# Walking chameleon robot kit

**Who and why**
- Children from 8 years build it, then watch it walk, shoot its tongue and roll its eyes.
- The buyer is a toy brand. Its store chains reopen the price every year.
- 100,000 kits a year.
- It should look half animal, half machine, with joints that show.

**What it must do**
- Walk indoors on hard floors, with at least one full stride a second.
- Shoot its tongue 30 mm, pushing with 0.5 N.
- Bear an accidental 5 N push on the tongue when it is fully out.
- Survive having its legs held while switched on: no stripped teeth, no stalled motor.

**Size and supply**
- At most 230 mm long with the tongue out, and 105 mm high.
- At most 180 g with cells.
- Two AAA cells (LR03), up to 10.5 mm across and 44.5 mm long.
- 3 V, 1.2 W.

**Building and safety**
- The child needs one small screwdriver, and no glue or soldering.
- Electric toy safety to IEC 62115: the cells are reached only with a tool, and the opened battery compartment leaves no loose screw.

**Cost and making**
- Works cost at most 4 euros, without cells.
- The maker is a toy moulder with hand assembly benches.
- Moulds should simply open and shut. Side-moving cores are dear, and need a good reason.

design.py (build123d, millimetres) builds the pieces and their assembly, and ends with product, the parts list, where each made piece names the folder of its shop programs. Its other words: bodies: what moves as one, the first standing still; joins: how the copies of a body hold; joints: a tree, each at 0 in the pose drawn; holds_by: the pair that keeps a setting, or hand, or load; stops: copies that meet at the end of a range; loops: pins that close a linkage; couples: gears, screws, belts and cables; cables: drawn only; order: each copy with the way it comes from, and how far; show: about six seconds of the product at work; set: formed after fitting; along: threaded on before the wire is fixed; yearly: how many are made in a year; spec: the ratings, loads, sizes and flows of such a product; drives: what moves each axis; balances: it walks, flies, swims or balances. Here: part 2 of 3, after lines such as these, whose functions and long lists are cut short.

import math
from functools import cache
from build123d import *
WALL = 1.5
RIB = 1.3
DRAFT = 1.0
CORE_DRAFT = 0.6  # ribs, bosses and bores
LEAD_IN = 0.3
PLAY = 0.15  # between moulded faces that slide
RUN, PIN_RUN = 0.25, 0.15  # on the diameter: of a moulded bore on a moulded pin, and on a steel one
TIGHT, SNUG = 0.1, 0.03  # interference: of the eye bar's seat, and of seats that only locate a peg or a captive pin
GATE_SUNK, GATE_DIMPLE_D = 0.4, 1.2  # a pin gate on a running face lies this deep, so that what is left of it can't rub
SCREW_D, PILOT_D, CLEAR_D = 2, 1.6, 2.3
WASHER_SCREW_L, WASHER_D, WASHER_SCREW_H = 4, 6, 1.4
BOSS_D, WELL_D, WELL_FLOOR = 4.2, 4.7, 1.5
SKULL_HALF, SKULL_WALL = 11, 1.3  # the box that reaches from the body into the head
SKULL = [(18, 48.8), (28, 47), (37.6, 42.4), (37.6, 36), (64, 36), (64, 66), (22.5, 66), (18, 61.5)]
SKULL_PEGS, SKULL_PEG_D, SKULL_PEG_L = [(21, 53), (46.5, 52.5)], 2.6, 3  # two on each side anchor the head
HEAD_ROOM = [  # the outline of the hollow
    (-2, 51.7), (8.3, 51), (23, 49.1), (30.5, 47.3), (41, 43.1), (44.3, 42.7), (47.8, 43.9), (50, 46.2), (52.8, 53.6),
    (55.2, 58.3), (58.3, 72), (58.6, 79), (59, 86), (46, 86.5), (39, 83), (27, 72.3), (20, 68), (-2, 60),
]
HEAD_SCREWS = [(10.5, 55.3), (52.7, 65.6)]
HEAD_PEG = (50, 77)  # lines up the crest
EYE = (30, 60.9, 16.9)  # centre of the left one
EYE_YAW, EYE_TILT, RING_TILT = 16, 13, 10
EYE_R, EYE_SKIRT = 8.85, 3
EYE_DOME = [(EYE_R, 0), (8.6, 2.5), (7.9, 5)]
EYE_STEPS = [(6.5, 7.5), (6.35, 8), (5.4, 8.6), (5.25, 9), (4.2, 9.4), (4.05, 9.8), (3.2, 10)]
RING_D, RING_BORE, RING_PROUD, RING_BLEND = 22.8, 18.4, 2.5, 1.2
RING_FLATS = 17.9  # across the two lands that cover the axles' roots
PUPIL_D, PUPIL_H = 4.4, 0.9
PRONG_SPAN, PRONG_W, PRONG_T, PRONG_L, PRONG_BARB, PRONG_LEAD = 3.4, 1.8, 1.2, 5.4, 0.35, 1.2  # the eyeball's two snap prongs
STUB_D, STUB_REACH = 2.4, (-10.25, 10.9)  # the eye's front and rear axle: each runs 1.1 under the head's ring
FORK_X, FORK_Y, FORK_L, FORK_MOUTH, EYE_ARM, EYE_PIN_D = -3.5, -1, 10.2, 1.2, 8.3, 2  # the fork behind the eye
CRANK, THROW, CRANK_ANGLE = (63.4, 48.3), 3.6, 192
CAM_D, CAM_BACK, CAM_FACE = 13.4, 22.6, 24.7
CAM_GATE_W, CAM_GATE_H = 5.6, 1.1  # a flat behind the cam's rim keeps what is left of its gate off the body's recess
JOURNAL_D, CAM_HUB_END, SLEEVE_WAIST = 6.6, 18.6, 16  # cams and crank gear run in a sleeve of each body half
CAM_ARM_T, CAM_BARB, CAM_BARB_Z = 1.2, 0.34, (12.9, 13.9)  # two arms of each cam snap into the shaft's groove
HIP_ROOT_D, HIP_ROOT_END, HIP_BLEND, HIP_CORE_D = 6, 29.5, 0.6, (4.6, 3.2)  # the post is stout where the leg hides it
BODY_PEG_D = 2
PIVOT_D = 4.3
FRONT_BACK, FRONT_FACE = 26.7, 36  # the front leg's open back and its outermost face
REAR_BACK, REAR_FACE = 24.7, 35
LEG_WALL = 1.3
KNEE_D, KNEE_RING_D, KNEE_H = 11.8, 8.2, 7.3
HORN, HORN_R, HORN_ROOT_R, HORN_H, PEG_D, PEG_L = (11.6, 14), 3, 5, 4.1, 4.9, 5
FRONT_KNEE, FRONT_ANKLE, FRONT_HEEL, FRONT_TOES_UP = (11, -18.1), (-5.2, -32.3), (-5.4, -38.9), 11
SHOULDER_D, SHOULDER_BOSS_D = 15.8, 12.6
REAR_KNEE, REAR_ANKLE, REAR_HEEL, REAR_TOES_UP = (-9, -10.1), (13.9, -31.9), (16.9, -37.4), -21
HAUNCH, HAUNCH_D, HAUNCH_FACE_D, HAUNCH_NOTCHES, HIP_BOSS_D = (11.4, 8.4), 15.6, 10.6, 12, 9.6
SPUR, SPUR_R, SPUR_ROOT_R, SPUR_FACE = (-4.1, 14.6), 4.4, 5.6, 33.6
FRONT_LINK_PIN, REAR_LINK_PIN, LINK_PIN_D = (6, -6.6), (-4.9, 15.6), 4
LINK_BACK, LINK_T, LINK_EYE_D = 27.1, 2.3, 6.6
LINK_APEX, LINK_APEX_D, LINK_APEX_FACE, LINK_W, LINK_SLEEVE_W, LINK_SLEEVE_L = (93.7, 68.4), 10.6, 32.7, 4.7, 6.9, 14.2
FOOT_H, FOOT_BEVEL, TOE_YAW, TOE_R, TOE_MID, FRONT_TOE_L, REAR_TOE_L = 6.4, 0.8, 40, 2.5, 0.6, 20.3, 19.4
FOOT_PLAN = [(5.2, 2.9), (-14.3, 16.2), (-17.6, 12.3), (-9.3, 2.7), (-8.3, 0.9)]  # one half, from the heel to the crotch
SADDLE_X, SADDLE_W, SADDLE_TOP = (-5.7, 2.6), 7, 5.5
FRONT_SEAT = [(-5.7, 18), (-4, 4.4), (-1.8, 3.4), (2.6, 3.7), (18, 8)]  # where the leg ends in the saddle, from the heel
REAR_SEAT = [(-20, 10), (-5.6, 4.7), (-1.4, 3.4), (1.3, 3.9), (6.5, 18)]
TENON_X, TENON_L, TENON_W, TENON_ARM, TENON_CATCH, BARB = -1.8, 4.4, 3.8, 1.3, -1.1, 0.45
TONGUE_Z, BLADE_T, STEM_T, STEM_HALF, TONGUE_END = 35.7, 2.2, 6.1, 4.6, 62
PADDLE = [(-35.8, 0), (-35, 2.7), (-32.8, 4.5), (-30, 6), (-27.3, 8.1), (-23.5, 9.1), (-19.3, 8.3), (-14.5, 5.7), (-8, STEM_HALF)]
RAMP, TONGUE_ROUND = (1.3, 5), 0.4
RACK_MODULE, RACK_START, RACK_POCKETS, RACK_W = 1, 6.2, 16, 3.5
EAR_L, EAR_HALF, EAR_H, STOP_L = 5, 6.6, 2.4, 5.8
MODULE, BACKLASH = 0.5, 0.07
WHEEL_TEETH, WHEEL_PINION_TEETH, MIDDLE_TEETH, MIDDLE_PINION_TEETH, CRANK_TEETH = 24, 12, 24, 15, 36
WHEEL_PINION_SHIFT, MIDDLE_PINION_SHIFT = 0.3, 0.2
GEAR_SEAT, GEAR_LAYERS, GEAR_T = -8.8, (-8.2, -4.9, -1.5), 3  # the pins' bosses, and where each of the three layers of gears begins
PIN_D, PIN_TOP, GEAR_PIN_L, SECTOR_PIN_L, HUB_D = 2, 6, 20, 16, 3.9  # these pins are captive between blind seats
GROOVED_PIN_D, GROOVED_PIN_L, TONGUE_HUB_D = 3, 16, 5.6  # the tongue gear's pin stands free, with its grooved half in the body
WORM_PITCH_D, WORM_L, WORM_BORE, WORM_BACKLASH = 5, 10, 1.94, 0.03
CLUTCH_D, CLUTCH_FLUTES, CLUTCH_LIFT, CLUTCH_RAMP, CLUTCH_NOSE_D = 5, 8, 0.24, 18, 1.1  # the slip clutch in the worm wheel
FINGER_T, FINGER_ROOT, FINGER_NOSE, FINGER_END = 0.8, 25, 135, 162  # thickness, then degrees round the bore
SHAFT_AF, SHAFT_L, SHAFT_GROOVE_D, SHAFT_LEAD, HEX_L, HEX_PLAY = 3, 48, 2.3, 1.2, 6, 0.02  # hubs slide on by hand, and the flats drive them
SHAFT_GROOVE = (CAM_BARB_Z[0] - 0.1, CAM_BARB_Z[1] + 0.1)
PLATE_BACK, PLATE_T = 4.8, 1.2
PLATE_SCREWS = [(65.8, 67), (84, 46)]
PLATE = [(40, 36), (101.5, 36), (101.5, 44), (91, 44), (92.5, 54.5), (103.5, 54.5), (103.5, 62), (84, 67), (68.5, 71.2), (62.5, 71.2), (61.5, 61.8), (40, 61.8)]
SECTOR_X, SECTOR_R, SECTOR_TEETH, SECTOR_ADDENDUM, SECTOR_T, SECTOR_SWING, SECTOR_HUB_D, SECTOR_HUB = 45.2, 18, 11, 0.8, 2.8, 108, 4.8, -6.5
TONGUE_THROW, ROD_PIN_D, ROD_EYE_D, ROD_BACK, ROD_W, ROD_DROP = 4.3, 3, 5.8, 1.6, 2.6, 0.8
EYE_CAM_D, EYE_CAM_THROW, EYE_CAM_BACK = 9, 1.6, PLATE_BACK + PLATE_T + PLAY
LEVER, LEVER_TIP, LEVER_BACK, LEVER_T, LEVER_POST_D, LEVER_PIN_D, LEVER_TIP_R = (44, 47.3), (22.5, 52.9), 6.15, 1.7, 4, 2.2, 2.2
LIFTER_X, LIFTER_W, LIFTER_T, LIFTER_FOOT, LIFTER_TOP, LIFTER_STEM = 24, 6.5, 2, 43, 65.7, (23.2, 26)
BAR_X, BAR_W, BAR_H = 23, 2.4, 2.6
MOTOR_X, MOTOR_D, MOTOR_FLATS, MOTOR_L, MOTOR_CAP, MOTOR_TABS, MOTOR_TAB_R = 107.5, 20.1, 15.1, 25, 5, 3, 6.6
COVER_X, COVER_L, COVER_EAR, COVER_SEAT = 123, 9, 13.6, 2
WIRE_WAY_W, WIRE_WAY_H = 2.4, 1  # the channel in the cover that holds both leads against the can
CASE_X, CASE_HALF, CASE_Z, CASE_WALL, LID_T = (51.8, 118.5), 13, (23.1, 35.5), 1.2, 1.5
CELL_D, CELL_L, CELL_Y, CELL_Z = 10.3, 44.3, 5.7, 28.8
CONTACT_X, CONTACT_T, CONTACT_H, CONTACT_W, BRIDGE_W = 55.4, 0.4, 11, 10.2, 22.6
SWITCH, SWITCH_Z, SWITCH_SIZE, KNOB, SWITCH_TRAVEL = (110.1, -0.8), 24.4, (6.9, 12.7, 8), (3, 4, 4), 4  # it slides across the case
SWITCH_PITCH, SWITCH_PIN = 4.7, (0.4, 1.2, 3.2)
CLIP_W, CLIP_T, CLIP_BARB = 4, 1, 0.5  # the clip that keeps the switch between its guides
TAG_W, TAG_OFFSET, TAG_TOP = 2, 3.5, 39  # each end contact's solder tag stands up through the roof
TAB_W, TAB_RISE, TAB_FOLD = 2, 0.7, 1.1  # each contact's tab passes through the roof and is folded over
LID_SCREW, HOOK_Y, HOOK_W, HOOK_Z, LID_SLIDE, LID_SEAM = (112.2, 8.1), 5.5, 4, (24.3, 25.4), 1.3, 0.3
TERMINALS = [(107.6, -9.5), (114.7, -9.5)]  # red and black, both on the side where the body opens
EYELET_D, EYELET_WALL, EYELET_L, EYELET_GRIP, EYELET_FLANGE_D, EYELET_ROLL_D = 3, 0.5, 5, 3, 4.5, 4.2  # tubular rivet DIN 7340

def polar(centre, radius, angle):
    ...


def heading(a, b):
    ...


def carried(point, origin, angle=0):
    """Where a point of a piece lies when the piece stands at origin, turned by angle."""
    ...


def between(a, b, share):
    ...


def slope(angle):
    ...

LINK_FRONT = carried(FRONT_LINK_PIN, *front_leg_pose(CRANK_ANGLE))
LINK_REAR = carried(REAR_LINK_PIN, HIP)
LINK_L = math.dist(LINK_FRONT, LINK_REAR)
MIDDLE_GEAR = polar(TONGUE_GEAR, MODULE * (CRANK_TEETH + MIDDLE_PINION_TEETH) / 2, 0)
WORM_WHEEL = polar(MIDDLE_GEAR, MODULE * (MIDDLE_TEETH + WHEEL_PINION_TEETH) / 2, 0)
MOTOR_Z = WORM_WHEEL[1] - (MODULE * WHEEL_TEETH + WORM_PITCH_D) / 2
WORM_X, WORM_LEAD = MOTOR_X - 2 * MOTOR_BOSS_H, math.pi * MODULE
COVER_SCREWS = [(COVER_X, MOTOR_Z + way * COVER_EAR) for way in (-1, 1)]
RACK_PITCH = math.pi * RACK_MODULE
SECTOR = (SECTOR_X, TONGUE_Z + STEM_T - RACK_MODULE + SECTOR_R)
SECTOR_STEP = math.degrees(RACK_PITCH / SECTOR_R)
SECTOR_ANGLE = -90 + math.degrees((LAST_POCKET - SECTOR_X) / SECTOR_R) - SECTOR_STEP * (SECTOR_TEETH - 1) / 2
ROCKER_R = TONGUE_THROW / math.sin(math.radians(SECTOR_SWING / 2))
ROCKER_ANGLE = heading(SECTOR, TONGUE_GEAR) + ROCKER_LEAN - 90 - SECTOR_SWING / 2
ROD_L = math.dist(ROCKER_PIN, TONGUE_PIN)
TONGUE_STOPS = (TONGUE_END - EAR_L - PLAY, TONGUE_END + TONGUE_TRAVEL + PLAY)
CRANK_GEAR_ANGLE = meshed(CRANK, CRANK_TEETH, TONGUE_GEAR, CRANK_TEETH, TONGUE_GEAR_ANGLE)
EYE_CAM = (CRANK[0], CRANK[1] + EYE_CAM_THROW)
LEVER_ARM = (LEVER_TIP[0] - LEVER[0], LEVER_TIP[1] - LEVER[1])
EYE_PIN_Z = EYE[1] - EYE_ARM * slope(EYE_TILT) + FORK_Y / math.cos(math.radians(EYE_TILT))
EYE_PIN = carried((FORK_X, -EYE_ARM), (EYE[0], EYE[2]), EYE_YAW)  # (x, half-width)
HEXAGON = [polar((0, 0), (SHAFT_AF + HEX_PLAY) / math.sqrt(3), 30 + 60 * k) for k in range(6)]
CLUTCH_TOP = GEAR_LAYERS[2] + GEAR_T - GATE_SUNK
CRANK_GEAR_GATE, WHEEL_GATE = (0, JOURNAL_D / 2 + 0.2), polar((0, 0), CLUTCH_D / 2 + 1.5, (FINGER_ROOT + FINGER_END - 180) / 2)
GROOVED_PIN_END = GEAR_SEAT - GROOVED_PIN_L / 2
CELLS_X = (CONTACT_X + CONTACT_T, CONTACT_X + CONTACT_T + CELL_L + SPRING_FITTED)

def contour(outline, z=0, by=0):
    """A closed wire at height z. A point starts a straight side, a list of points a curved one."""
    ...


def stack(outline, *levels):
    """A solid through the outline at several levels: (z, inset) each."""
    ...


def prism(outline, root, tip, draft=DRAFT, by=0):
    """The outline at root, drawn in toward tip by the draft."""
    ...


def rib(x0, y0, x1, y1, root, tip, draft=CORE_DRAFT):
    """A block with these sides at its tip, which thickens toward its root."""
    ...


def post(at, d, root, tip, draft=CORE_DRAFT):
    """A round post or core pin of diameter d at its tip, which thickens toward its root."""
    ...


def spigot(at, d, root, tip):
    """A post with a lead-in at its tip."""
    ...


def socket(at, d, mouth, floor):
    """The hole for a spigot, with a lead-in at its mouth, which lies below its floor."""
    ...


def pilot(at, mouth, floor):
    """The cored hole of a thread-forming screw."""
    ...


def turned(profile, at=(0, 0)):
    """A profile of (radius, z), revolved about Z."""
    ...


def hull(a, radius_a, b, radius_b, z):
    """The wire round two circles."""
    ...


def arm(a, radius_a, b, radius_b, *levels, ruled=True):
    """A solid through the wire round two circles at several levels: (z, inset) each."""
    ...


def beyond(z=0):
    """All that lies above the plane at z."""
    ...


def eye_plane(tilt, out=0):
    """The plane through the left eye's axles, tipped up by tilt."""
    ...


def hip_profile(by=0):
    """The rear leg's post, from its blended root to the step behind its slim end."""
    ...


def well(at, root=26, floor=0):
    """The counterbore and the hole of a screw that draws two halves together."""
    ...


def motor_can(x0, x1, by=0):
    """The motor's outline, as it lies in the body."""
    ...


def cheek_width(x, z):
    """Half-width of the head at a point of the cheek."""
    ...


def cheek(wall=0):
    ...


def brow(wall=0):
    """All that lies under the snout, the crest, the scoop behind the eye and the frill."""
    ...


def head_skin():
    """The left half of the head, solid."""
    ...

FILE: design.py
@cache
def head_hollow(wall=WALL):
    with BuildPart() as hollow:
        add(prism(HEAD_ROOM, -1, 27, by=wall - WALL))
        add(cheek(wall), mode=Mode.INTERSECT)
        add(brow(wall), mode=Mode.INTERSECT)
    return hollow.part


def skull_room():
    return prism([(SKULL[0][0], SKULL[4][1]), *SKULL[4:]], -2, SKULL_HALF + PLAY, by=-PLAY)


def axle_pockets(by=0):
    """Seats for the eye's axles, open toward the inside"""
    r, (front, rear) = (STUB_D + RUN) / 2 + by, STUB_REACH
    sides = Wire.make_polygon([(0, r, 0), (0, r + 0.1, -5), (0, -r - 0.1, -5), (0, -r, 0)], close=False)
    section = Face(Wire([Edge.make_three_point_arc((0, -r, 0), (0, 0, r), (0, r, 0)), *sides.edges()]))
    trough = eye_plane(0) * Solid.extrude(section.translate((rear + PLAY + by, 0, 0)), (front - rear - 4, 0, 0))
    end = carried((front, STUB_D / 2), (EYE[0], EYE[2]), EYE_YAW)[0] - PLAY / 2 - by
    return trough & rib(end, 50, 50, 70, 5, 24)


@cache
def head_shell():
    """What the left and the right half have in common."""
    with BuildPart() as shell:
        add(head_skin())
        add(head_hollow(), mode=Mode.SUBTRACT)
        add(Compound([post(at, SKULL_PEG_D + 2, 26, SKULL_HALF - 1) for at in SKULL_PEGS]) & head_hollow(WALL / 2))  # sockets for the skull's pegs
        add(skull_room(), mode=Mode.SUBTRACT)
        add([socket(at, SKULL_PEG_D - SNUG, SKULL_HALF + PLAY, SKULL_HALF + SKULL_PEG_L + LEAD_IN) for at in SKULL_PEGS], mode=Mode.SUBTRACT)
        add(post(SKULL_PEGS[1], SKULL_PEG_D - 0.4, SKULL_HALF, cheek_width(*SKULL_PEGS[1]) - WALL - 0.2), mode=Mode.SUBTRACT)  # the long one is cored down to the wall
        add(post(EYE[:2], RING_BORE, 10, 28) & rib(EYE[0] - RING_FLATS / 2, 45, EYE[0] + RING_FLATS / 2, 75, 9, 29), mode=Mode.SUBTRACT)  # eye socket
        add(axle_pockets(), mode=Mode.SUBTRACT)
    return shell.part


@cache
def make_left_head():
    with BuildPart() as half:
        add(head_shell())
        add(Compound([post(at, BOSS_D, 26, 0) for at in HEAD_SCREWS] + [post(HEAD_PEG, BODY_PEG_D + 1, 12, 0)]) & head_hollow(WALL / 2))  # bosses
        add(spigot(HEAD_PEG, BODY_PEG_D - 0.1, 0.5, -2.2))  # locating peg
        add([pilot(at, 0, deep) for at, deep in zip(HEAD_SCREWS, (8.5, 14))], mode=Mode.SUBTRACT)
    return half.part


@cache
def make_right_head():
    x, y = HEAD_SCREWS[1]
    with BuildPart() as half:
        add(head_shell())
        add((rib(x + 1, y - 2.6, x + 6, y + 2, 26, 0) & head_hollow(WALL / 2)) - skull_room())  # ties the rear boss to the wall
        add(Compound([post(at, WELL_D + 2.4, 26, 0) for at in HEAD_SCREWS] + [post(HEAD_PEG, BODY_PEG_D + 2.2, 12, 0)]) & head_hollow(WALL / 2))  # bosses
        add([socket(HEAD_PEG, BODY_PEG_D, 0, 2.5), *(cutter for at in HEAD_SCREWS for cutter in well(at))], mode=Mode.SUBTRACT)
        mirror(about=Plane.XY, mode=Mode.REPLACE)
    return half.part


# Eyes: X runs along the axles and Z out through the pupil


@cache
def make_left_eye():
    skirt, inner, top = math.sqrt(EYE_R**2 - EYE_SKIRT**2), EYE_R - WALL, EYE_STEPS[-1][1]
    dome = [[(skirt, -EYE_SKIRT), polar((0, 0), EYE_R, -10), *EYE_DOME], *EYE_STEPS]
    hollow = [(0, top), (0, top - 2.2), (3.4, top - 2.2), [(4.6, 7.1), (6.3, 4.9), (7, 2.2)], (inner - 0.1, -0.3), (inner, -EYE_SKIRT)]
    prong, gap = EYE_PIN_D / 2 + 1.55, (EYE_PIN_D + RUN) / 2
    long, wide, catch = PRONG_SPAN / 2 + 0.05, PRONG_W / 2 + 0.1, top - PRONG_L + 0.15
    with BuildPart() as eye:
        add(turned(dome + hollow))
        for way, reach in zip((-1, 1), STUB_REACH):
            add(Solid.make_cylinder(STUB_D / 2, abs(reach) - inner - 0.4, Plane((way * (inner + 0.4), 0, 0), z_dir=(way, 0, 0))))  # axles
        add(rib(FORK_X - 0.8, FORK_Y - prong, FORK_X + 0.8, FORK_Y + prong, 8.3, -FORK_L))  # fork
        add(rib(FORK_X - 2, FORK_Y - gap, FORK_X + 2, FORK_Y + gap, -FORK_L - 1, 1.7 - EYE_ARM), mode=Mode.SUBTRACT)
        add(rib(FORK_X - 2, FORK_Y - gap, FORK_X + 2, FORK_Y + gap, -FORK_L - 1, FORK_MOUTH - FORK_L, 25), mode=Mode.SUBTRACT)  # its flared mouth finds the eye bar's pin
        add(rib(FORK_X, -wide - 1, long + 1, wide + 1, top - 1.5, catch))  # socket of the eyeball
        add(rib(-long, -wide, long, wide, top + 0.1, catch - 0.1), mode=Mode.SUBTRACT)
        add(rib(-GATE_DIMPLE_D / 2, 0, GATE_DIMPLE_D / 2, PUPIL_D / 2 - 0.1, top + 0.1, top - GATE_SUNK, 5), mode=Mode.SUBTRACT)  # for the gate, under the eyeball
    return eye.part


def make_right_eye():
    with BuildPart() as eye:
        add(make_left_eye())
        mirror(about=Plane.XY, mode=Mode.REPLACE)
    return eye.part


def make_eyeball():
    r, outer, inner, tip = PUPIL_D / 2, PRONG_SPAN / 2, PRONG_SPAN / 2 - PRONG_T, -PRONG_L - PRONG_LEAD
    prong = [(outer, 0), (outer, -PRONG_L), (outer + PRONG_BARB, -PRONG_L), (outer + PRONG_BARB, -PRONG_L - 0.2), (outer - 0.1, tip), (inner, tip), (inner, -0.3)]
    with BuildPart() as eyeball:
        add(turned([(0, 0), (r, 0), [(r, 0.4), (0.7 * r, 0.85 * PUPIL_H), (0.35 * r, 1.06 * PUPIL_H)], (0, 1.12 * PUPIL_H)]))
        with BuildSketch(Plane.XZ):  # snap prongs
            Polygon(*[(-x, z) for x, z in prong], *prong[::-1], align=None)
        extrude(amount=PRONG_W / 2, both=True)
    return eyeball.part


# Legs, feet and links


def limb(start, end, profile, back, sunk):
    """A round limb from start toward end. profile: (distance, radius) pairs; its axis lies sunk behind the leg's back."""
    body = Solid.revolve(Face(contour(profile)), 360, Axis.X).rotate(Axis.X, -90)
    return body.rotate(Axis.Z, heading(start, end)).translate((*start, back - sunk))


def thigh(start, knee, back, radius, wall=0):
    """Round at the start, tapering to a step before the knee."""
    long, r = math.dist(start, knee), radius - wall
    step, waist = long - 6.6 - wall, 6.9 - wall
    return limb(start, knee, [[(-r, 0), polar((0, 0), r, 150), polar((0, 0), r, 120)], polar((0, 0), r, 88), (step, waist), (step + 0.3, waist - 0.6), (long, 5.75 - wall), (long, 0)], back, 1.1)


def shin(knee, ankle, back, wall=0):
    long, step = math.dist(knee, ankle), 6.4 + wall
    return limb(knee, ankle, [(0, 0), (0, 5.5 - wall), (step - 0.3, 5.7 - wall), (step, 6.25 - wall), (long + 4, 5.25 - wall), (long + 4, 0)], back, 0.5)


def above_seat(seat, heel=(0, 0), toes_up=0):
    """The outline of all that lies above the foot's saddle."""
    return [carried(p, heel, -toes_up) for p in [*seat, (seat[-1][0] + 14, 60), (seat[0][0] - 14, 60)]]


def tenon(heel, toes_up, back):
    """Two barbed arms that snap through the foot's saddle"""
    side, inner, catch = TENON_L / 2, TENON_L / 2 - TENON_ARM, TENON_CATCH - 0.05
    half = [(side, 4.9), (side, catch), (side + BARB, catch), (side + BARB, catch - 0.3), (side - 0.15, catch - 1.6), (inner, catch - 1.6), (inner, 4.1)]
    return prism([carried((TENON_X + x, y), heel, -toes_up) for x, y in half + [(-x, y) for x, y in half[::-1]]], back, back + TENON_W, CORE_DRAFT)


def knee_cap(knee, back, slot_angle):
    """The false joint: a disc with a ring and a screw slot."""
    top, r, ring = back + KNEE_H, KNEE_D / 2, KNEE_RING_D / 2
    with BuildPart() as cap:
        add(turned([(0, back), (r + 0.15, back), (r, top - 0.6), (r - 0.6, top), (ring + 0.3, top), (ring, top - 0.45), (ring - 0.3, top), (0, top)], knee))
        with BuildSketch(Plane.XY.offset(top)), Locations(knee):
            SlotOverall(4.1, 1.2, rotation=slot_angle)
        extrude(amount=-0.5, taper=25, mode=Mode.SUBTRACT)
    return cap.part


def leg_frame(start, knee, ankle, end, back, radius, slot_angle):
    """Thigh, knee and shin, solid, and the hollow behind them."""
    with BuildPart() as outside:
        add(thigh(start, knee, back, radius))
        add(shin(knee, ankle, back) & prism(end, back - 7, back + 8, 0.6, -0.05))
        add(beyond(back), mode=Mode.INTERSECT)
        add(knee_cap(knee, back, slot_angle))
    with BuildPart() as hollow:
        add(thigh(start, knee, back, radius, LEG_WALL))
        add(shin(knee, ankle, back, LEG_WALL) & prism(end, back - 7, back + 8, by=LEG_WALL + 0.3))
        add(post(knee, KNEE_D - 2 * LEG_WALL - 0.2, back - 1, back + KNEE_H - 1.6, DRAFT))
    return outside.part, hollow.part


def link_pin(at, root):
    """The pin for the link's eye, with its shoulder"""
    with BuildPart() as pin:
        add(post(at, LINK_PIN_D + 1.2, root, LINK_BACK + LINK_T + PLAY))
        add(spigot(at, LINK_PIN_D, root, LINK_BACK - PLAY))
    return pin.part


def link_pilot(at):
    return pilot(at, LINK_BACK - PLAY, LINK_BACK - PLAY + WASHER_SCREW_L + 0.55)


def link_gate():
    """The gap in the thigh through which the link swings."""
    corners = [polar(FRONT_LINK_PIN, *corner) for corner in ((4.4, 125), (12, 60), (12, 2), (4.4, -60), (4, 210))]
    return prism(corners, FRONT_BACK - 1, LINK_BACK + LINK_T + PLAY)

@cache
def make_left_front_leg():
    back, radius, boss_r = FRONT_BACK, SHOULDER_D / 2 + 0.2, SHOULDER_BOSS_D / 2
    outside, hollow = leg_frame((0, 0), FRONT_KNEE, FRONT_ANKLE, above_seat(FRONT_SEAT, FRONT_HEEL, FRONT_TOES_UP), back, radius, 30)
    with BuildPart() as boss:
        add(turned([(0, back + 1), (boss_r + 0.1, back + 1), (boss_r, FRONT_FACE - 1.9), (3.5, FRONT_FACE), (0, FRONT_FACE)]))
        add(post(polar((0, 0), 8.6, -54), 9.4, FRONT_FACE + 1, back), mode=Mode.SUBTRACT)  # the scallop toward the knee
    with BuildPart() as leg:
        add([outside, boss.part])
        add(arm((0, 0), HORN_ROOT_R, HORN, HORN_R, (back, -0.05), (back + HORN_H - 1, 0), (back + HORN_H, 1)))  # horn
        add(hollow, mode=Mode.SUBTRACT)
        add(arm(between((0, 0), HORN, 0.55), 2.2, between((0, 0), HORN, 0.66), 2, (back - 1, 0), (back + HORN_H - 1.5, 0.1)), mode=Mode.SUBTRACT)  # cored out
        add(link_gate(), mode=Mode.SUBTRACT)
        add(post((0, 0), PIVOT_D + 2.6, FRONT_FACE - 3, back))  # bearing
        add(link_pin(FRONT_LINK_PIN, back + 7) & thigh((0, 0), FRONT_KNEE, back, radius, LEG_WALL / 2))
        add(spigot(HORN, PEG_D - 0.1, back + 0.5, back - PEG_L))  # guide peg
        add(tenon(FRONT_HEEL, FRONT_TOES_UP, back))
        add([post(HORN, PEG_D - 2.6, back - PEG_L - 1, back + HORN_H - 1.5), link_pilot(FRONT_LINK_PIN)], mode=Mode.SUBTRACT)
        add(post((0, 0), PIVOT_D + RUN, back - 1, FRONT_FACE + 0.1), mode=Mode.SUBTRACT)
    return leg.part


def spur_relief():
    """The room behind the spur for the link's rear eye."""
    return prism([(-13, 7.8), (-3, 7.4), (-0.7, 10), (1.6, 11.5), (2.6, 22), (-13, 22)], REAR_BACK - 1, LINK_BACK + LINK_T + 0.4)


@cache
def make_left_rear_leg():
    back, rim, face = REAR_BACK, HAUNCH_D / 2, HAUNCH_FACE_D / 2
    outside, hollow = leg_frame(HAUNCH, REAR_KNEE, REAR_ANKLE, above_seat(REAR_SEAT, REAR_HEEL, REAR_TOES_UP), back, rim - 0.1, 62)
    with BuildPart() as leg:
        add(outside)
        add(turned([(0, back), (rim + 0.15, back), (rim, REAR_FACE - 1.9), (face, REAR_FACE), (0, REAR_FACE)], HAUNCH))  # haunch
        add(arm(SPUR, SPUR_R, HAUNCH, SPUR_ROOT_R, (back, -0.15), (SPUR_FACE - 1, 0), (SPUR_FACE, 1)))  # spur
        add(turned([(0, back + 1), (HIP_BOSS_D / 2 + 0.15, back + 1), (HIP_BOSS_D / 2, REAR_FACE - 0.4), (HIP_BOSS_D / 2 - 0.4, REAR_FACE), (0, REAR_FACE)]))  # hip boss
        add(hollow, mode=Mode.SUBTRACT)
        add(turned([(0, back - 1), (rim - LEG_WALL + 0.1, back - 1), (rim - LEG_WALL - 0.1, REAR_FACE - 3.4), (face - 0.8, REAR_FACE - 1.6), (0, REAR_FACE - 1.6)], HAUNCH), mode=Mode.SUBTRACT)  # cored out
        add([spur_relief(), arm(between(SPUR, HAUNCH, 0.42), 3.2, HAUNCH, 4, (back - 1, 0), (SPUR_FACE - 1.6, 0.15))], mode=Mode.SUBTRACT)
        add(post((0, 0), HIP_ROOT_D + 2.8, REAR_FACE - 3, back))  # bearing
        add([link_pin(REAR_LINK_PIN, SPUR_FACE - 2), tenon(REAR_HEEL, REAR_TOES_UP, back)])
        add([link_pilot(REAR_LINK_PIN), turned([(0, back - PLAY), *hip_profile(RUN / 2), ((PIVOT_D + RUN) / 2, REAR_FACE + 0.1), (0, REAR_FACE + 0.1)])], mode=Mode.SUBTRACT)
        with BuildSketch(Plane.XY.offset(REAR_FACE)), Locations(HAUNCH), PolarLocations(rim - 1.45, HAUNCH_NOTCHES, 15):  # notches round the haunch
            Rectangle(1.5, 1)
        extrude(amount=-1.7, mode=Mode.SUBTRACT)
    return leg.part


def make_right_front_leg():
    with BuildPart() as leg:
        add(make_left_front_leg())
        mirror(about=Plane.XY, mode=Mode.REPLACE)
    return leg.part


def make_right_rear_leg():
    with BuildPart() as leg:
        add(make_left_rear_leg())
        mirror(about=Plane.XY, mode=Mode.REPLACE)
    return leg.part


def foot(seat, toe_l):
    """Two split toes in a V, hollow underneath. The origin is the middle of the heel, and Z is up."""
    top, plan = FOOT_H / 2, FOOT_PLAN + [(x, -y) for x, y in FOOT_PLAN[::-1]]
    bevels = [(-top - 0.2, FOOT_BEVEL + 0.2), (FOOT_BEVEL - top, 0.05), (0, 0), (top - FOOT_BEVEL, 0.05), (top + 0.2, FOOT_BEVEL + 0.2)]
    tips = [(-12, 6, 0), (-2.6, 0.5, 0), (-1.9, 0, 0), (-0.5, 0, 0), (0, 0, 0.6), (0.5, 0, 0), (1.9, 0, 0), (2.6, 0.5, 0), (12, 6, 0)]  # across the toe: its end stands back, or sinks in
    toe = Solid.make_loft([hull((TOE_R + back - toe_l, 0), TOE_R - sunk, (20, 0), top + 3.2, across - TOE_MID) for across, back, sunk in tips], ruled=True)
    hollows = {top - 1.5: [(1.1, 3.7), (-6.3, 8.6), (-9.7, 5.2), (-8, 3.4), (-6.8, 1.2)], 0.7: [(-3, 6.2), (-11.2, 12), (-13.2, 9.6), (-7.7, 3.4), (-6.5, 1.2)]}
    mortise = (TENON_X - TENON_L / 2, -TENON_W / 2, TENON_X + TENON_L / 2, TENON_W / 2)
    with BuildPart() as sole:
        add(stack(plan, *bevels))
        add(rib(-30, -30, 30, 30, -top, top, 0), mode=Mode.INTERSECT)
        split(bisect_by=Plane.XZ, keep=Keep.BOTTOM)
        add(toe.rotate(Axis.X, 90).rotate(Axis.Z, -TOE_YAW), mode=Mode.INTERSECT)
        with BuildSketch(Plane.XZ), Locations((-15, 0)):  # rounds the heel
            SlotOverall(30 + FOOT_H, FOOT_H)
        extrude(amount=20, both=True, mode=Mode.INTERSECT)
        mirror(about=Plane.XZ)
        add(prism([(SADDLE_X[0], -SADDLE_W / 2), (SADDLE_X[1], -SADDLE_W / 2), (SADDLE_X[1], SADDLE_W / 2), (SADDLE_X[0], SADDLE_W / 2)], 1, SADDLE_TOP, 3))  # saddle
        add(prism(above_seat(seat), -5, 5, 0).rotate(Axis.X, 90), mode=Mode.SUBTRACT)
        add([prism(half + [(x, -y) for x, y in half[::-1]], -top - 0.1, roof) for roof, half in hollows.items()], mode=Mode.SUBTRACT)  # hollow sole
        add(prism([(mortise[0] - RIB, -3.9), (1.6, -3.9), (1.6, 3.9), (mortise[0] - RIB, 3.9)], top - 1, TENON_CATCH))  # socket for the tenon
        add(prism([mortise[:2], (mortise[2], mortise[1]), mortise[2:], (mortise[0], mortise[3])], TENON_CATCH - 0.1, SADDLE_TOP + 1, -0.5, -0.07), mode=Mode.SUBTRACT)
    return sole.part


def make_front_foot():
    return foot(FRONT_SEAT, FRONT_TOE_L)


def make_rear_foot():
    return foot(REAR_SEAT, REAR_TOE_L)


@cache
def make_left_link():
    """The origin is the front eye, and the rear eye lies along X."""
    apex = polar((0, 0), math.dist(LINK_FRONT, LINK_APEX), heading(LINK_FRONT, LINK_APEX) - heading(LINK_FRONT, LINK_REAR))
    eyes, back, r = [(0, 0), (LINK_L, 0)], LINK_BACK, LINK_APEX_D / 2
    rear_way = heading(apex, eyes[1])
    bead = polar(apex, LINK_W / 2 - 0.8, rear_way + 90)
    with BuildPart() as link:
        add([arm(eye, LINK_W / 2, apex, LINK_W / 2, (back, 0), (back + LINK_T - 0.9, 0.05), (back + LINK_T, 1)) for eye in eyes])
        add([post(eye, LINK_EYE_D, back, back + LINK_T) for eye in eyes])  # eyes
        add(limb(apex, eyes[0], [(0, 0), (0, LINK_SLEEVE_W / 2 + 0.1), (LINK_SLEEVE_L - 0.3, LINK_SLEEVE_W / 2 + 0.1), (LINK_SLEEVE_L, LINK_SLEEVE_W / 2 - 0.3), (LINK_SLEEVE_L, 0)], back, 0.2) & beyond(back))  # sleeve
        add(arm(bead, 0.65, polar(bead, 13, rear_way), 0.65, (back + 0.5, 0), (back + LINK_T + 0.2, 0.05), (back + LINK_T + 0.5, 0.35)))  # bead on the rear arm
        add(turned([(0, back), (r + 0.1, back), (r, LINK_APEX_FACE - 1), (r - 1, LINK_APEX_FACE), (0, LINK_APEX_FACE)], apex))  # false joint
        add(arm(apex, 1.4, polar(apex, LINK_SLEEVE_L - 3, heading(apex, eyes[0])), 1.4, (back - 1, 0), (back + 1.6, 0.1)), mode=Mode.SUBTRACT)  # cored out
        add([post(apex, LINK_APEX_D - 2 * LEG_WALL, back - 1, LINK_APEX_FACE - 1.7), *(post(eye, LINK_PIN_D + RUN + 0.05, back - 1, back + 3, 0) for eye in eyes)], mode=Mode.SUBTRACT)
        with BuildSketch(Plane.XY.offset(LINK_APEX_FACE)), Locations(apex):
            SlotOverall(5.2, 1.3, rotation=-2)
        extrude(amount=-0.6, taper=25, mode=Mode.SUBTRACT)
    return link.part


def make_right_link():
    with BuildPart() as link:
        add(make_left_link())
        mirror(about=Plane.XY, mode=Mode.REPLACE)
    return link.part


def hex_bore(root, tip):
    """The seat of the crank shaft, with a flat toward X and a lead-in at root."""
    return stack(HEXAGON, (root, -LEAD_IN), (root + math.copysign(0.4, tip - root), 0), (tip, 0))


def cam_bore():
    """The hexagon's core pin comes from outside, down to the barbs, and leaves a narrow flat on the crank pin"""
    return stack(HEXAGON, (CAM_BARB_Z[1], 0), (CAM_FACE, 0), (FRONT_FACE + 1, -0.12))


def cam_gate_relief():
    return rib(-2 * CAM_D, -CAM_GATE_W / 2, GATE_SUNK - CAM_D / 2, CAM_GATE_W / 2, CAM_BACK - 1, CAM_BACK + CAM_GATE_H, 5)


def make_cam():
    """The crank: its pin lies along X. It pushes on with 15 N and pulls off with about 60."""
    r, (flat, half), (tip, catch) = CAM_D / 2, HEXAGON[0], CAM_BARB_Z
    barb, back = flat - CAM_BARB, flat + CAM_ARM_T
    snap_arm = [(flat, CAM_HUB_END), (flat, catch), (barb, catch), (barb, tip + 0.3), (barb + CAM_BARB / 2, tip), (back - 0.1, tip), (back, CAM_HUB_END)]
    with BuildPart() as cam:
        add(turned([(0, CAM_BACK), (r, CAM_BACK), (r - 0.03, CAM_FACE - 0.4), (r - 0.43, CAM_FACE), (0, CAM_FACE)]))
        add(spigot((0, 0), JOURNAL_D, CAM_BACK + 1, CAM_HUB_END))  # journal
        add([post((THROW, 0), PIVOT_D + 1.4, CAM_FACE - 1, FRONT_BACK - PLAY), spigot((THROW, 0), PIVOT_D, CAM_FACE, FRONT_FACE + PLAY)])  # crank pin
        add([cam_bore(), cam_gate_relief(), pilot((THROW, 0), FRONT_FACE + PLAY, FRONT_BACK + 3)], mode=Mode.SUBTRACT)
        with BuildSketch(Plane.XZ):  # snap arms
            Polygon(*snap_arm, align=None)
            mirror(about=Plane.YZ)
        extrude(amount=half, both=True)
    return cam.part


def make_tongue():
    """Lies as in the mouth, with its underside at Z = 0."""
    tip, shoulder = PADDLE[::-1] + [(x, -y) for x, y in PADDLE[1:]], RAMP[1] + 1.5
    with BuildPart() as tongue:
        add(prism([tip[:-1], tip[-1], (TONGUE_END, -STEM_HALF), (TONGUE_END, STEM_HALF)], 0, STEM_T))
        with BuildSketch(Plane.XZ):
            Polygon((-40, BLADE_T), (RAMP[0], BLADE_T), (RAMP[1], STEM_T), (RAMP[1], STEM_T + 1), (-40, STEM_T + 1), align=None)
        extrude(amount=12, both=True, mode=Mode.SUBTRACT)
        fillet([edge for edge in tongue.edges().filter_by(GeomType.LINE, reverse=True) if edge.center().Z > BLADE_T / 2], TONGUE_ROUND)  # the blade's upper edge
        add(prism([(TONGUE_END - EAR_L, -EAR_HALF), (TONGUE_END, -EAR_HALF), (TONGUE_END, EAR_HALF), (TONGUE_END - EAR_L, EAR_HALF)], 0, EAR_H))  # ears
        add(rib(shoulder - 1.5, 1.5 - STEM_HALF, TONGUE_END - WALL, STEM_HALF - 1.5, -1, STEM_T - 3.6), mode=Mode.SUBTRACT)  # cored out
        half = RACK_PITCH / 4 + BACKLASH
        with BuildSketch(Plane.XZ), Locations(*[(RACK_START + k * RACK_PITCH, STEM_T - RACK_MODULE) for k in range(RACK_POCKETS)]):  # rack pockets
            Polygon(*[(way * (half + rise * slope(20)), rise) for way, rise in ((-1, -1.25), (1, -1.25), (1, 1.1), (-1, 1.1))], align=None)
        extrude(amount=RACK_W / 2, both=True, mode=Mode.SUBTRACT)
    return tongue.part


# Gear train, tongue drive and eye drive


def tooth_edges(teeth, module, shift, which, addendum=1):
    """The involute outline of these teeth, from root to root. Tooth 0 lies along X."""
    pitch_r = module * teeth / 2
    base_r, root_r, tip_r = pitch_r * math.cos(math.radians(20)), pitch_r + module * (shift - 1.25), pitch_r + module * (shift + addendum)
    involute = lambda r: math.tan(a := math.acos(min(base_r / r, 1))) - a
    half = lambda r: math.degrees((module * (math.pi / 2 + 2 * shift * slope(20)) - BACKLASH) / (2 * pitch_r) + involute(pitch_r) - involute(r))
    radii, edges, last = (root_r, (max(root_r, base_r) + tip_r) / 2 - 0.15 * module, tip_r), [], None
    for k in which:
        up, down = ([polar((0, 0), r, 360 * k / teeth + way * half(r)) for r in radii[::-way]] for way in (-1, 1))
        edges += [Edge.make_line(last, up[0])] if last else []
        edges += [Edge.make_three_point_arc(*up), Edge.make_line(up[-1], down[0]), Edge.make_three_point_arc(*down)]
        last = down[-1]
    return edges


def spur(teeth, shift, z0, z1, angle=0):
    edges = tooth_edges(teeth, MODULE, shift, range(teeth))
    face = Face(Wire([*edges, Edge.make_line(edges[-1] @ 1, edges[0] @ 0)]))
    return Solid.extrude(face.rotate(Axis.Z, angle).translate((0, 0, z0)), (0, 0, z1 - z0))


def web(teeth, hub_d, face, deep):
    """The recess between a wheel's hub and its rim."""
    rim = MODULE * teeth / 2 - 1.9
    return turned([(hub_d / 2, face), (rim, face), (rim - 0.1, face + deep), (hub_d / 2 + 0.1, face + deep)])


def gear_bore(pin_d, top):
    """Straight for half of its length, and eased toward its mouth."""
    r = (pin_d + PIN_RUN) / 2
    return turned([(0, GEAR_SEAT), (r + 0.07, GEAR_SEAT), (r, (GEAR_SEAT + top) / 2), (r, top), (0, top)])


def fluted_hub(z0, z1):
    """The hub of the clutch. The flanks of its flutes are spirals, so the ramp is the same all the way up."""
    r, deep = CLUTCH_D / 2, CLUTCH_LIFT + 0.03
    half, pitch, edges = math.degrees(deep / slope(CLUTCH_RAMP) / (r - deep / 2)), 360 / CLUTCH_FLUTES, []
    for k in range(CLUTCH_FLUTES):
        for start, end in (((r, -half), (r - deep, 0)), ((r - deep, 0), (r, half)), ((r, half), (r, pitch - half))):
            spots = [between(start, end, share) for share in (0, 0.5, 1)]
            edges.append(Edge.make_three_point_arc(*[(*polar((0, 0), radius, FINGER_NOSE + k * pitch + turn), z0) for radius, turn in spots]))
    return Solid.extrude(Face(Wire(edges)), (0, 0, z1 - z0))


def gate_dimple(at, face):
    return post(at, GATE_DIMPLE_D, face + 1, face - GATE_SUNK, 5)


def make_worm_wheel():
    """A toothed ring. Two fingers drive the clutch pinion, and ratchet when the walk is blocked or a leg is forced."""
    low, high, bore_r = GEAR_LAYERS[2], GEAR_LAYERS[2] + GEAR_T, CLUTCH_D / 2 + 0.06
    with BuildPart() as gear:
        add(spur(WHEEL_TEETH, 0, low, high))
        add(post((0, 0), 2 * bore_r, low, high, 0), mode=Mode.SUBTRACT)
        for turn in (0, 180):
            with BuildSketch(Plane.XY.offset(low)):  # frees the finger
                with BuildLine(mode=Mode.PRIVATE) as slot:
                    CenterArc((0, 0), bore_r + FINGER_T + 0.5, turn + FINGER_ROOT, FINGER_END - FINGER_ROOT)
                SlotArc(slot.wire(), 1)
                with Locations(Location(polar((0, 0), bore_r + FINGER_T - 0.5, turn + FINGER_END), turn + FINGER_END)):
                    Rectangle(2, 1)
            extrude(amount=GEAR_T, mode=Mode.SUBTRACT)
            add(post(polar((0, 0), (CLUTCH_D + CLUTCH_NOSE_D) / 2 - CLUTCH_LIFT, turn + FINGER_NOSE), CLUTCH_NOSE_D, low, high, 0))  # its round nose
        add(gate_dimple(WHEEL_GATE, high), mode=Mode.SUBTRACT)
    return gear.part


def make_clutch_pinion():
    """Its fluted hub carries the worm wheel, and ends short of the wheel's face to leave room for the gate."""
    shoulder, top = GEAR_LAYERS[2] - 0.1, CLUTCH_TOP
    with BuildPart() as gear:
        add(fluted_hub(shoulder, top))
        add([spur(WHEEL_PINION_TEETH, WHEEL_PINION_SHIFT, GEAR_LAYERS[1] - 0.1, shoulder), post((0, 0), HUB_D, GEAR_LAYERS[1], GEAR_SEAT + PLAY)])
        add(gear_bore(PIN_D, top), mode=Mode.SUBTRACT)
    return gear.part


def make_middle_gear():
    with BuildPart() as gear:
        add(spur(MIDDLE_TEETH, -WHEEL_PINION_SHIFT, GEAR_LAYERS[1], GEAR_LAYERS[1] + GEAR_T))
        add(spur(MIDDLE_PINION_TEETH, MIDDLE_PINION_SHIFT, GEAR_LAYERS[0] - 0.1, GEAR_LAYERS[1]))
        add([post((0, 0), HUB_D, GEAR_LAYERS[1], end) for end in (GEAR_SEAT + PLAY, PLATE_BACK - PLAY)])  # hub
        add([gear_bore(PIN_D, PLATE_BACK), web(MIDDLE_TEETH, HUB_D + 0.6, GEAR_LAYERS[1] + GEAR_T, -1.2)], mode=Mode.SUBTRACT)
        add(rib(0, -GATE_DIMPLE_D / 2, HUB_D, GATE_DIMPLE_D / 2, PLATE_BACK, PLATE_BACK - PLAY - GATE_SUNK, 5), mode=Mode.SUBTRACT)  # notch for the gate
    return gear.part


def make_tongue_gear():
    """Passes the drive on to the crank gear; its pin, along X, works the tongue's rod."""
    face, pin = GEAR_LAYERS[0] + GEAR_T, (TONGUE_THROW, 0)
    with BuildPart() as gear:
        add(spur(CRANK_TEETH, -MIDDLE_PINION_SHIFT, GEAR_LAYERS[0], face))
        add([post((0, 0), TONGUE_HUB_D, face, GEAR_SEAT + PLAY), arm((0, 0), TONGUE_HUB_D / 2, pin, ROD_PIN_D / 2 + 0.3, (face, 0), (ROD_BACK - PLAY, 0.08))])  # hub and crank web
        add(spigot(pin, ROD_PIN_D, 0, PLATE_BACK - PLAY))  # crank pin
        add(gate_dimple(pin, PLATE_BACK - PLAY), mode=Mode.SUBTRACT)
        add([gear_bore(GROOVED_PIN_D, GROOVED_PIN_END + GROOVED_PIN_L + 0.4), web(CRANK_TEETH, TONGUE_HUB_D + 0.6, GEAR_LAYERS[0], 1.5)], mode=Mode.SUBTRACT)
    return gear.part


def make_crank_gear():
    """Its journal runs in the right half's sleeve, and its shoulder lies on the sleeve's end."""
    face, hub_d, end = GEAR_LAYERS[0] + GEAR_T, JOURNAL_D + 1.8, -SHAFT_GROOVE[0] + 0.2
    with BuildPart() as gear:
        add(spur(CRANK_TEETH, MIDDLE_PINION_SHIFT, GEAR_LAYERS[0], face, CRANK_GEAR_ANGLE - CRANK_ANGLE))
        add([post((0, 0), hub_d, face, GEAR_SEAT + PLAY), spigot((0, 0), JOURNAL_D, face, end)])
        add([hex_bore(end, face), web(CRANK_TEETH, hub_d + 0.6, GEAR_LAYERS[0], 1.5), gate_dimple(CRANK_GEAR_GATE, face)], mode=Mode.SUBTRACT)
    return gear.part


def make_worm():
    """Single start, right hand, pressed on the knurl of the motor's shaft."""
    pitch_r = WORM_PITCH_D / 2
    groove = [(pitch_r + rise, 0, way * (WORM_LEAD / 4 + WORM_BACKLASH + rise * slope(20))) for way, rise in ((-1, -1.25 * MODULE), (1, -1.25 * MODULE), (1, 1.2 * MODULE), (-1, 1.2 * MODULE))]
    turn = Solid.sweep(Face(Wire.make_polygon(groove)), Edge.make_helix(WORM_LEAD, WORM_LEAD, pitch_r), is_frenet=True)
    with BuildPart() as worm:
        add(Solid.make_cylinder(pitch_r + MODULE, WORM_L).rotate(Axis.Z, 100))
        for k in range(-1, math.ceil(WORM_L / WORM_LEAD) + 1):
            add(turn.translate((0, 0, k * WORM_LEAD)), mode=Mode.SUBTRACT, clean=False)
        add(post((0, 0), WORM_BORE, -1, WORM_L + 1, 0), mode=Mode.SUBTRACT)
    return worm.part


def make_sector():
    """Its middle tooth lies along X."""
    half, face = (SECTOR_TEETH - 1) // 2, SECTOR_T / 2
    edges = tooth_edges(round(2 * SECTOR_R / RACK_MODULE), RACK_MODULE, 0, range(-half, half + 1), SECTOR_ADDENDUM)
    pin, spread = polar((0, 0), ROCKER_R, ROCKER_ANGLE - SECTOR_ANGLE), SECTOR_STEP * half
    with BuildPart() as sector:
        add(Solid.extrude(Face(Wire([*edges, Edge.make_line(edges[-1] @ 1, (0, 0)), Edge.make_line((0, 0), edges[0] @ 0)])).translate((0, 0, -face)), (0, 0, SECTOR_T)))
        add(prism([polar((0, 0), 6, -30), [polar((0, 0), SECTOR_R - 3, spread * k / 2 * 0.93) for k in range(-2, 2)], polar((0, 0), SECTOR_R - 3, 0.93 * spread), polar((0, 0), 6, 30)], -face, 0.1), mode=Mode.SUBTRACT)  # recess in the web
        add([post((0, 0), SECTOR_HUB_D, face, SECTOR_HUB), spigot(pin, ROD_PIN_D, 0.5, PLATE_BACK - PLAY)])  # hub, and the rod's pin
        add(post((0, 0), PIN_D + PIN_RUN, SECTOR_HUB - 0.1, face + 0.1), mode=Mode.SUBTRACT)
    return sector.part


def make_rod():
    """From the sector's pin, at the origin, to the tongue gear's. Its bar lies low, to pass under the sector's axle."""
    eyes, face = [(0, 0), (ROD_L, 0)], PLATE_BACK - 0.25
    with BuildPart() as rod:
        with BuildSketch(Plane.XY.offset(ROD_BACK)):
            with Locations((ROD_L / 2, -ROD_DROP)):
                Rectangle(ROD_L, ROD_W)
            with Locations(*eyes):
                Circle(ROD_EYE_D / 2)
                Circle((ROD_PIN_D + PIN_RUN + 0.03) / 2, mode=Mode.SUBTRACT)
        extrude(amount=face - ROD_BACK)
    return rod.part


def make_retaining_plate():
    face, pins, floor = PLATE_BACK + PLATE_T, (SECTOR, MIDDLE_GEAR, WORM_WHEEL), PIN_TOP + 0.25
    with BuildPart() as plate:
        add(prism(PLATE, PLATE_BACK, face))
        add([post(at, WELL_D + 2.2, PLATE_BACK + 0.5, 0) for at in PLATE_SCREWS])
        add([post(LEVER, LEVER_POST_D, PLATE_BACK + 0.5, LEVER_BACK + LEVER_T + PLAY), post(LEVER, BOSS_D, PLATE_BACK + 0.5, SECTOR_T / 2 + 0.2)])  # the lever's post
        add(rib(48, TONGUE_Z + STEM_T + PLAY + 0.05, 56, TONGUE_Z + STEM_T + PLAY + RIB, PLATE_BACK + 0.5, 2))  # holds the tongue down
        add(rib(TONGUE_STOPS[0], 30, TONGUE_STOPS[1], TONGUE_Z + EAR_H + 2 * PLAY, face + 0.1, PLATE_BACK - 0.1), mode=Mode.SUBTRACT)  # the way of its left ear, from stop to stop
        add(post(polar(CRANK, 4.8, -15), 2.6, PLATE_BACK + 0.5, GEAR_LAYERS[0] + GEAR_T + PLAY))  # keeps the crank gear down
        add([cutter for at in PLATE_SCREWS for cutter in well(at, face + 1)], mode=Mode.SUBTRACT)
        add([post(at, d, face + 3, 0, 0) for at, d in ((CRANK, SHAFT_AF + 1.8), (LEVER, PILOT_D))], mode=Mode.SUBTRACT)
        add([post(at, d, face - 0.5, GEAR_T / 2 + PLAY) for at, d in ((SECTOR, PIN_D + 2.2), (WORM_WHEEL, CLUTCH_D + 1.5))])  # keep the sector and the worm wheel down
        add([post(at, PIN_D + 2.6, face - 0.5, floor + RIB) for at in pins])  # blind seats for the pins
        add([post(at, PIN_D + 0.1, 0, floor) for at in pins], mode=Mode.SUBTRACT)
    return plate.part


def make_eye_cam():
    """An eccentric on the crank shaft, between the retaining plate and the left half's sleeve."""
    with BuildPart() as cam:
        add(post(polar((0, 0), EYE_CAM_THROW, heading(CRANK, EYE_CAM) - CRANK_ANGLE), EYE_CAM_D, EYE_CAM_BACK, -GEAR_SEAT - PLAY, 0))
        add(post((0, 0), SHAFT_AF + 2.4, EYE_CAM_BACK + 1, EYE_CAM_BACK + HEX_L))
        add(hex_bore(EYE_CAM_BACK, EYE_CAM_BACK + HEX_L), mode=Mode.SUBTRACT)
    return cam.part


def make_lever():
    """The origin is its pivot. The fork spans the eye cam, and the pin raises the lifting plate."""
    tip, way, reach = LEVER_ARM, heading(LEVER, EYE_CAM), math.dist(LEVER, EYE_CAM)
    gap, levels = EYE_CAM_D + RUN, ((LEVER_BACK, 0), (LEVER_BACK + LEVER_T, 0))
    with BuildPart() as lever:
        add([arm((0, 0), 3.4, tip, LEVER_TIP_R, *levels), arm((0, 0), 3.3, polar((0, 0), reach - 9.3, way), 2.4, *levels)])
        with BuildSketch(Plane.XY.offset(LEVER_BACK)), Locations(Location(polar((0, 0), reach, way), way)):  # fork
            with Locations((2, 0)):
                SlotOverall(gap + 12, gap + 3.6)
                SlotOverall(gap + 8, gap, mode=Mode.SUBTRACT)
            with Locations((10.5, 0)):
                Rectangle(14, 20, mode=Mode.SUBTRACT)
        extrude(amount=LEVER_T)
        add([post(tip, LEVER_PIN_D + 1.2, LEVER_BACK + 0.5, LIFTER_T / 2 + 0.4), spigot(tip, LEVER_PIN_D, LIFTER_T, -LIFTER_T / 2 - 0.4)])
        add(post((0, 0), LEVER_POST_D + RUN + 0.05, LEVER_BACK - 1, LEVER_BACK + 3, 0), mode=Mode.SUBTRACT)
    return lever.part


def make_lifting_plate():
    """Its round foot shows under the roof of the mouth."""
    front, rear, r = LIFTER_X - LIFTER_W / 2, LIFTER_X + LIFTER_W / 2, LIFTER_W / 2
    rear_edge = [(rear, LIFTER_FOOT + r), (rear, 47.5), (LIFTER_STEM[1], 50.5), (LIFTER_STEM[1], LIFTER_TOP)]
    front_edge = [(LIFTER_STEM[0], LIFTER_TOP), (LIFTER_STEM[0], 60.6), (front + 1.75, 60.1), (front - 0.7, 55.5), (front - 0.7, 51.6), (front, 50.8), (front, LIFTER_FOOT + r)]
    with BuildPart() as plate:
        with BuildSketch(Plane.XY.offset(-LIFTER_T / 2)):
            Polygon(*rear_edge, *front_edge, align=None)
            with Locations((LIFTER_X, LIFTER_FOOT + r)):
                Circle(r)
            with Locations((LEVER_TIP[0] + 0.6, LEVER_TIP[1])):  # slot for the lever's pin
                SlotOverall(LEVER_PIN_D + 1.6, LEVER_PIN_D + RUN + 0.05, mode=Mode.SUBTRACT)
            with Locations((BAR_X - 2, EYE_PIN_Z)):  # seat of the eye bar
                Rectangle(BAR_W + 4, BAR_H - TIGHT, mode=Mode.SUBTRACT)
        extrude(amount=LIFTER_T)
    return plate.part

def make_eye_bar():
    """Lies level across the head; a pin at each end runs in an eye's fork."""
    start = polar(EYE_PIN, (BAR_X - EYE_PIN[0]) / math.cos(math.radians(EYE_YAW)), EYE_YAW)
    r, long = EYE_PIN_D / 2, math.dist(start, EYE_PIN)
    with BuildPart() as bar:
        with Locations((BAR_X, 0, 0)):
            Box(BAR_W, 2 * start[1] + EYE_PIN_D + 1.2, BAR_H)
        with Locations(*[(BAR_X + 0.4, way * (LIFTER_T / 2 + 0.1 + RIB / 2), -0.4) for way in (-1, 1)]):  # collars either side of the lifting plate
            Box(BAR_W + 0.8, RIB, BAR_H + 0.8)
        for way in (-1, 1):
            add(Plane((start[0], way * start[1], 0), z_dir=(*polar((0, 0), 1, way * EYE_YAW), 0)) * turned([(0, 0), (r + 0.2, 0), (r + 0.2, 1.5), (r, long - 1.5), (r, long + 1.5), (0, long + 1.5)]))
    return bar.part


def make_crank_shaft():
    with BuildPart() as shaft:
        with BuildSketch():
            RegularPolygon(SHAFT_AF / 2, 6, major_radius=False)
        extrude(amount=SHAFT_L / 2, both=True)
        end, small = SHAFT_L / 2, SHAFT_GROOVE_D / 2
        large = small + SHAFT_LEAD * slope(30)
        add(turned([(0, -end), (small, -end), (large, SHAFT_LEAD - end), (large, end - SHAFT_LEAD), (small, end), (0, end)]), mode=Mode.INTERSECT)  # lead-ins
        for low, high in (SHAFT_GROOVE, [-z for z in SHAFT_GROOVE]):  # grooves for the cams' barbs
            add(turned([(SHAFT_GROOVE_D / 2, low), (SHAFT_AF, low), (SHAFT_AF, high), (SHAFT_GROOVE_D / 2, high)]), mode=Mode.SUBTRACT)
    return shaft.part


def wire_way(by=0):
    """The channel for the motor's leads, along the flat of its can."""
    half, flat = WIRE_WAY_W / 2 + by, MOTOR_FLATS / 2
    return rib(COVER_X - COVER_L, MOTOR_Z - half, COVER_X + COVER_L, MOTOR_Z + half, flat - 1, flat + WIRE_WAY_H + by, 5)


def make_motor_cover():
    """A strap over the motor's can and its leads"""
    x0, x1 = COVER_X - COVER_L / 2, COVER_X + COVER_L / 2
    with BuildPart() as cover:
        add((motor_can(x0, x1, WALL) + wire_way(WALL)) & prism([(x0, 30), (x1, 30), (x1, 70), (x0, 70)], COVER_SEAT, 11))
        add(arm(COVER_SCREWS[0], 3, COVER_SCREWS[1], 3, (COVER_SEAT, 0), (COVER_SEAT + WALL, 0.03)))
        add([motor_can(x0 - 1, x1 + 1, 0.05), wire_way(), *(post(at, CLEAR_D, 0, 6, 0) for at in COVER_SCREWS)], mode=Mode.SUBTRACT)
    return cover.part


# Battery case: it lies as under the belly, with Z up


def hook_windows():
    return [rib(CASE_X[0] - 1, y - HOOK_W / 2 - PLAY, CASE_X[0] + CASE_WALL + 0.3, y + HOOK_W / 2 + PLAY, HOOK_Z[0] - 0.1, HOOK_Z[1] + PLAY, 0) for y in (-HOOK_Y, HOOK_Y)]


def switch_guides():
    """Ribs that stand round the switch, 0.2 off it at their tips."""
    (x, y), long, wide = SWITCH, SWITCH_SIZE[0] / 2 + 0.2, SWITCH_SIZE[1] / 2 + 0.2
    front, rear, flank, middle = CELLS_X[1] + 1, CASE_X[1] - 0.6, CASE_HALF - 0.6, between(*TERMINALS, 0.5)[0]
    plans = [(x0, at - 0.5, x1, at + 0.5) for x0, x1 in ((front, x - long), (x + long, rear)) for at in (y - SWITCH_PITCH, y + SWITCH_PITCH)]
    plans += [(front, y + wide, x - 2, y + wide + 1), (middle - 0.5, -flank, middle + 0.5, y - wide)]
    return [rib(*plan, CASE_Z[1] - CASE_WALL + 0.3, SWITCH_Z + 0.6) for plan in plans]


def clip_window():
    """The opening in the roof over the barb of the switch's clip."""
    x, y = SWITCH
    return rib(x, y - CLIP_W / 2, x + SWITCH_SIZE[0] / 2 + 0.1, y + CLIP_W / 2, CASE_Z[1] + 1, SWITCH_Z - 0.1, 0.5)


def pin_window():
    """Through this the switch's pins are soldered from above."""
    (x, y), half = SWITCH, SWITCH_PITCH + SWITCH_PIN[1] - 0.2
    return rib(x - 1.8, y - half, x + 1.8, y + half, CASE_Z[1] + 1, CASE_Z[1] - EYELET_GRIP - 0.1)


def switch_clip():
    (x, y), long, roof = SWITCH, SWITCH_SIZE[0] / 2 + 0.1, CASE_Z[1] - CASE_WALL + 0.3
    section = [(long + CLIP_T + 0.15, roof), (long + CLIP_T, CASE_Z[0] + 0.1), (long, CASE_Z[0] + 0.1), (long - CLIP_BARB, SWITCH_Z - 0.35), (long - CLIP_BARB, roof)]
    clip = Solid.extrude(Face(Wire.make_polygon([(x + along, y - CLIP_W, z) for along, z in section])), (0, 2 * CLIP_W, 0))
    return clip & rib(x, y - CLIP_W / 2 + 0.12, x + 6, y + CLIP_W / 2 - 0.12, roof, CASE_Z[0], 0.5)


def tab_seats():
    """For each contact's tab, the slot through the roof and the recess that it is folded into."""
    seats, roof, half = [], CASE_Z[1] - CASE_WALL, TAB_W / 2 + 0.2
    for back, y, way in ((CONTACT_X, 0, -1), (CELLS_X[1] + CONTACT_T, -CELL_Y, 1), (CELLS_X[1] + CONTACT_T, CELL_Y, 1)):
        for x, floor in ((back + way * 0.05, roof - 0.1), (back + way * (TAB_FOLD + 0.15), roof + TAB_RISE - 0.05)):
            seats.append(rib(min(x, back - way), y - half, max(x, back - way), y + half, CASE_Z[1] + 1, floor, 0))
    return seats


def tag_slots():
    back, half = CELLS_X[1] + CONTACT_T + 0.05, TAG_W / 2 + 0.2
    return [rib(back - 1.05, y + TAG_OFFSET - half, back, y + TAG_OFFSET + half, CASE_Z[1] + 1, CASE_Z[1] - CASE_WALL - 0.1, 0) for y in (-CELL_Y, CELL_Y)]
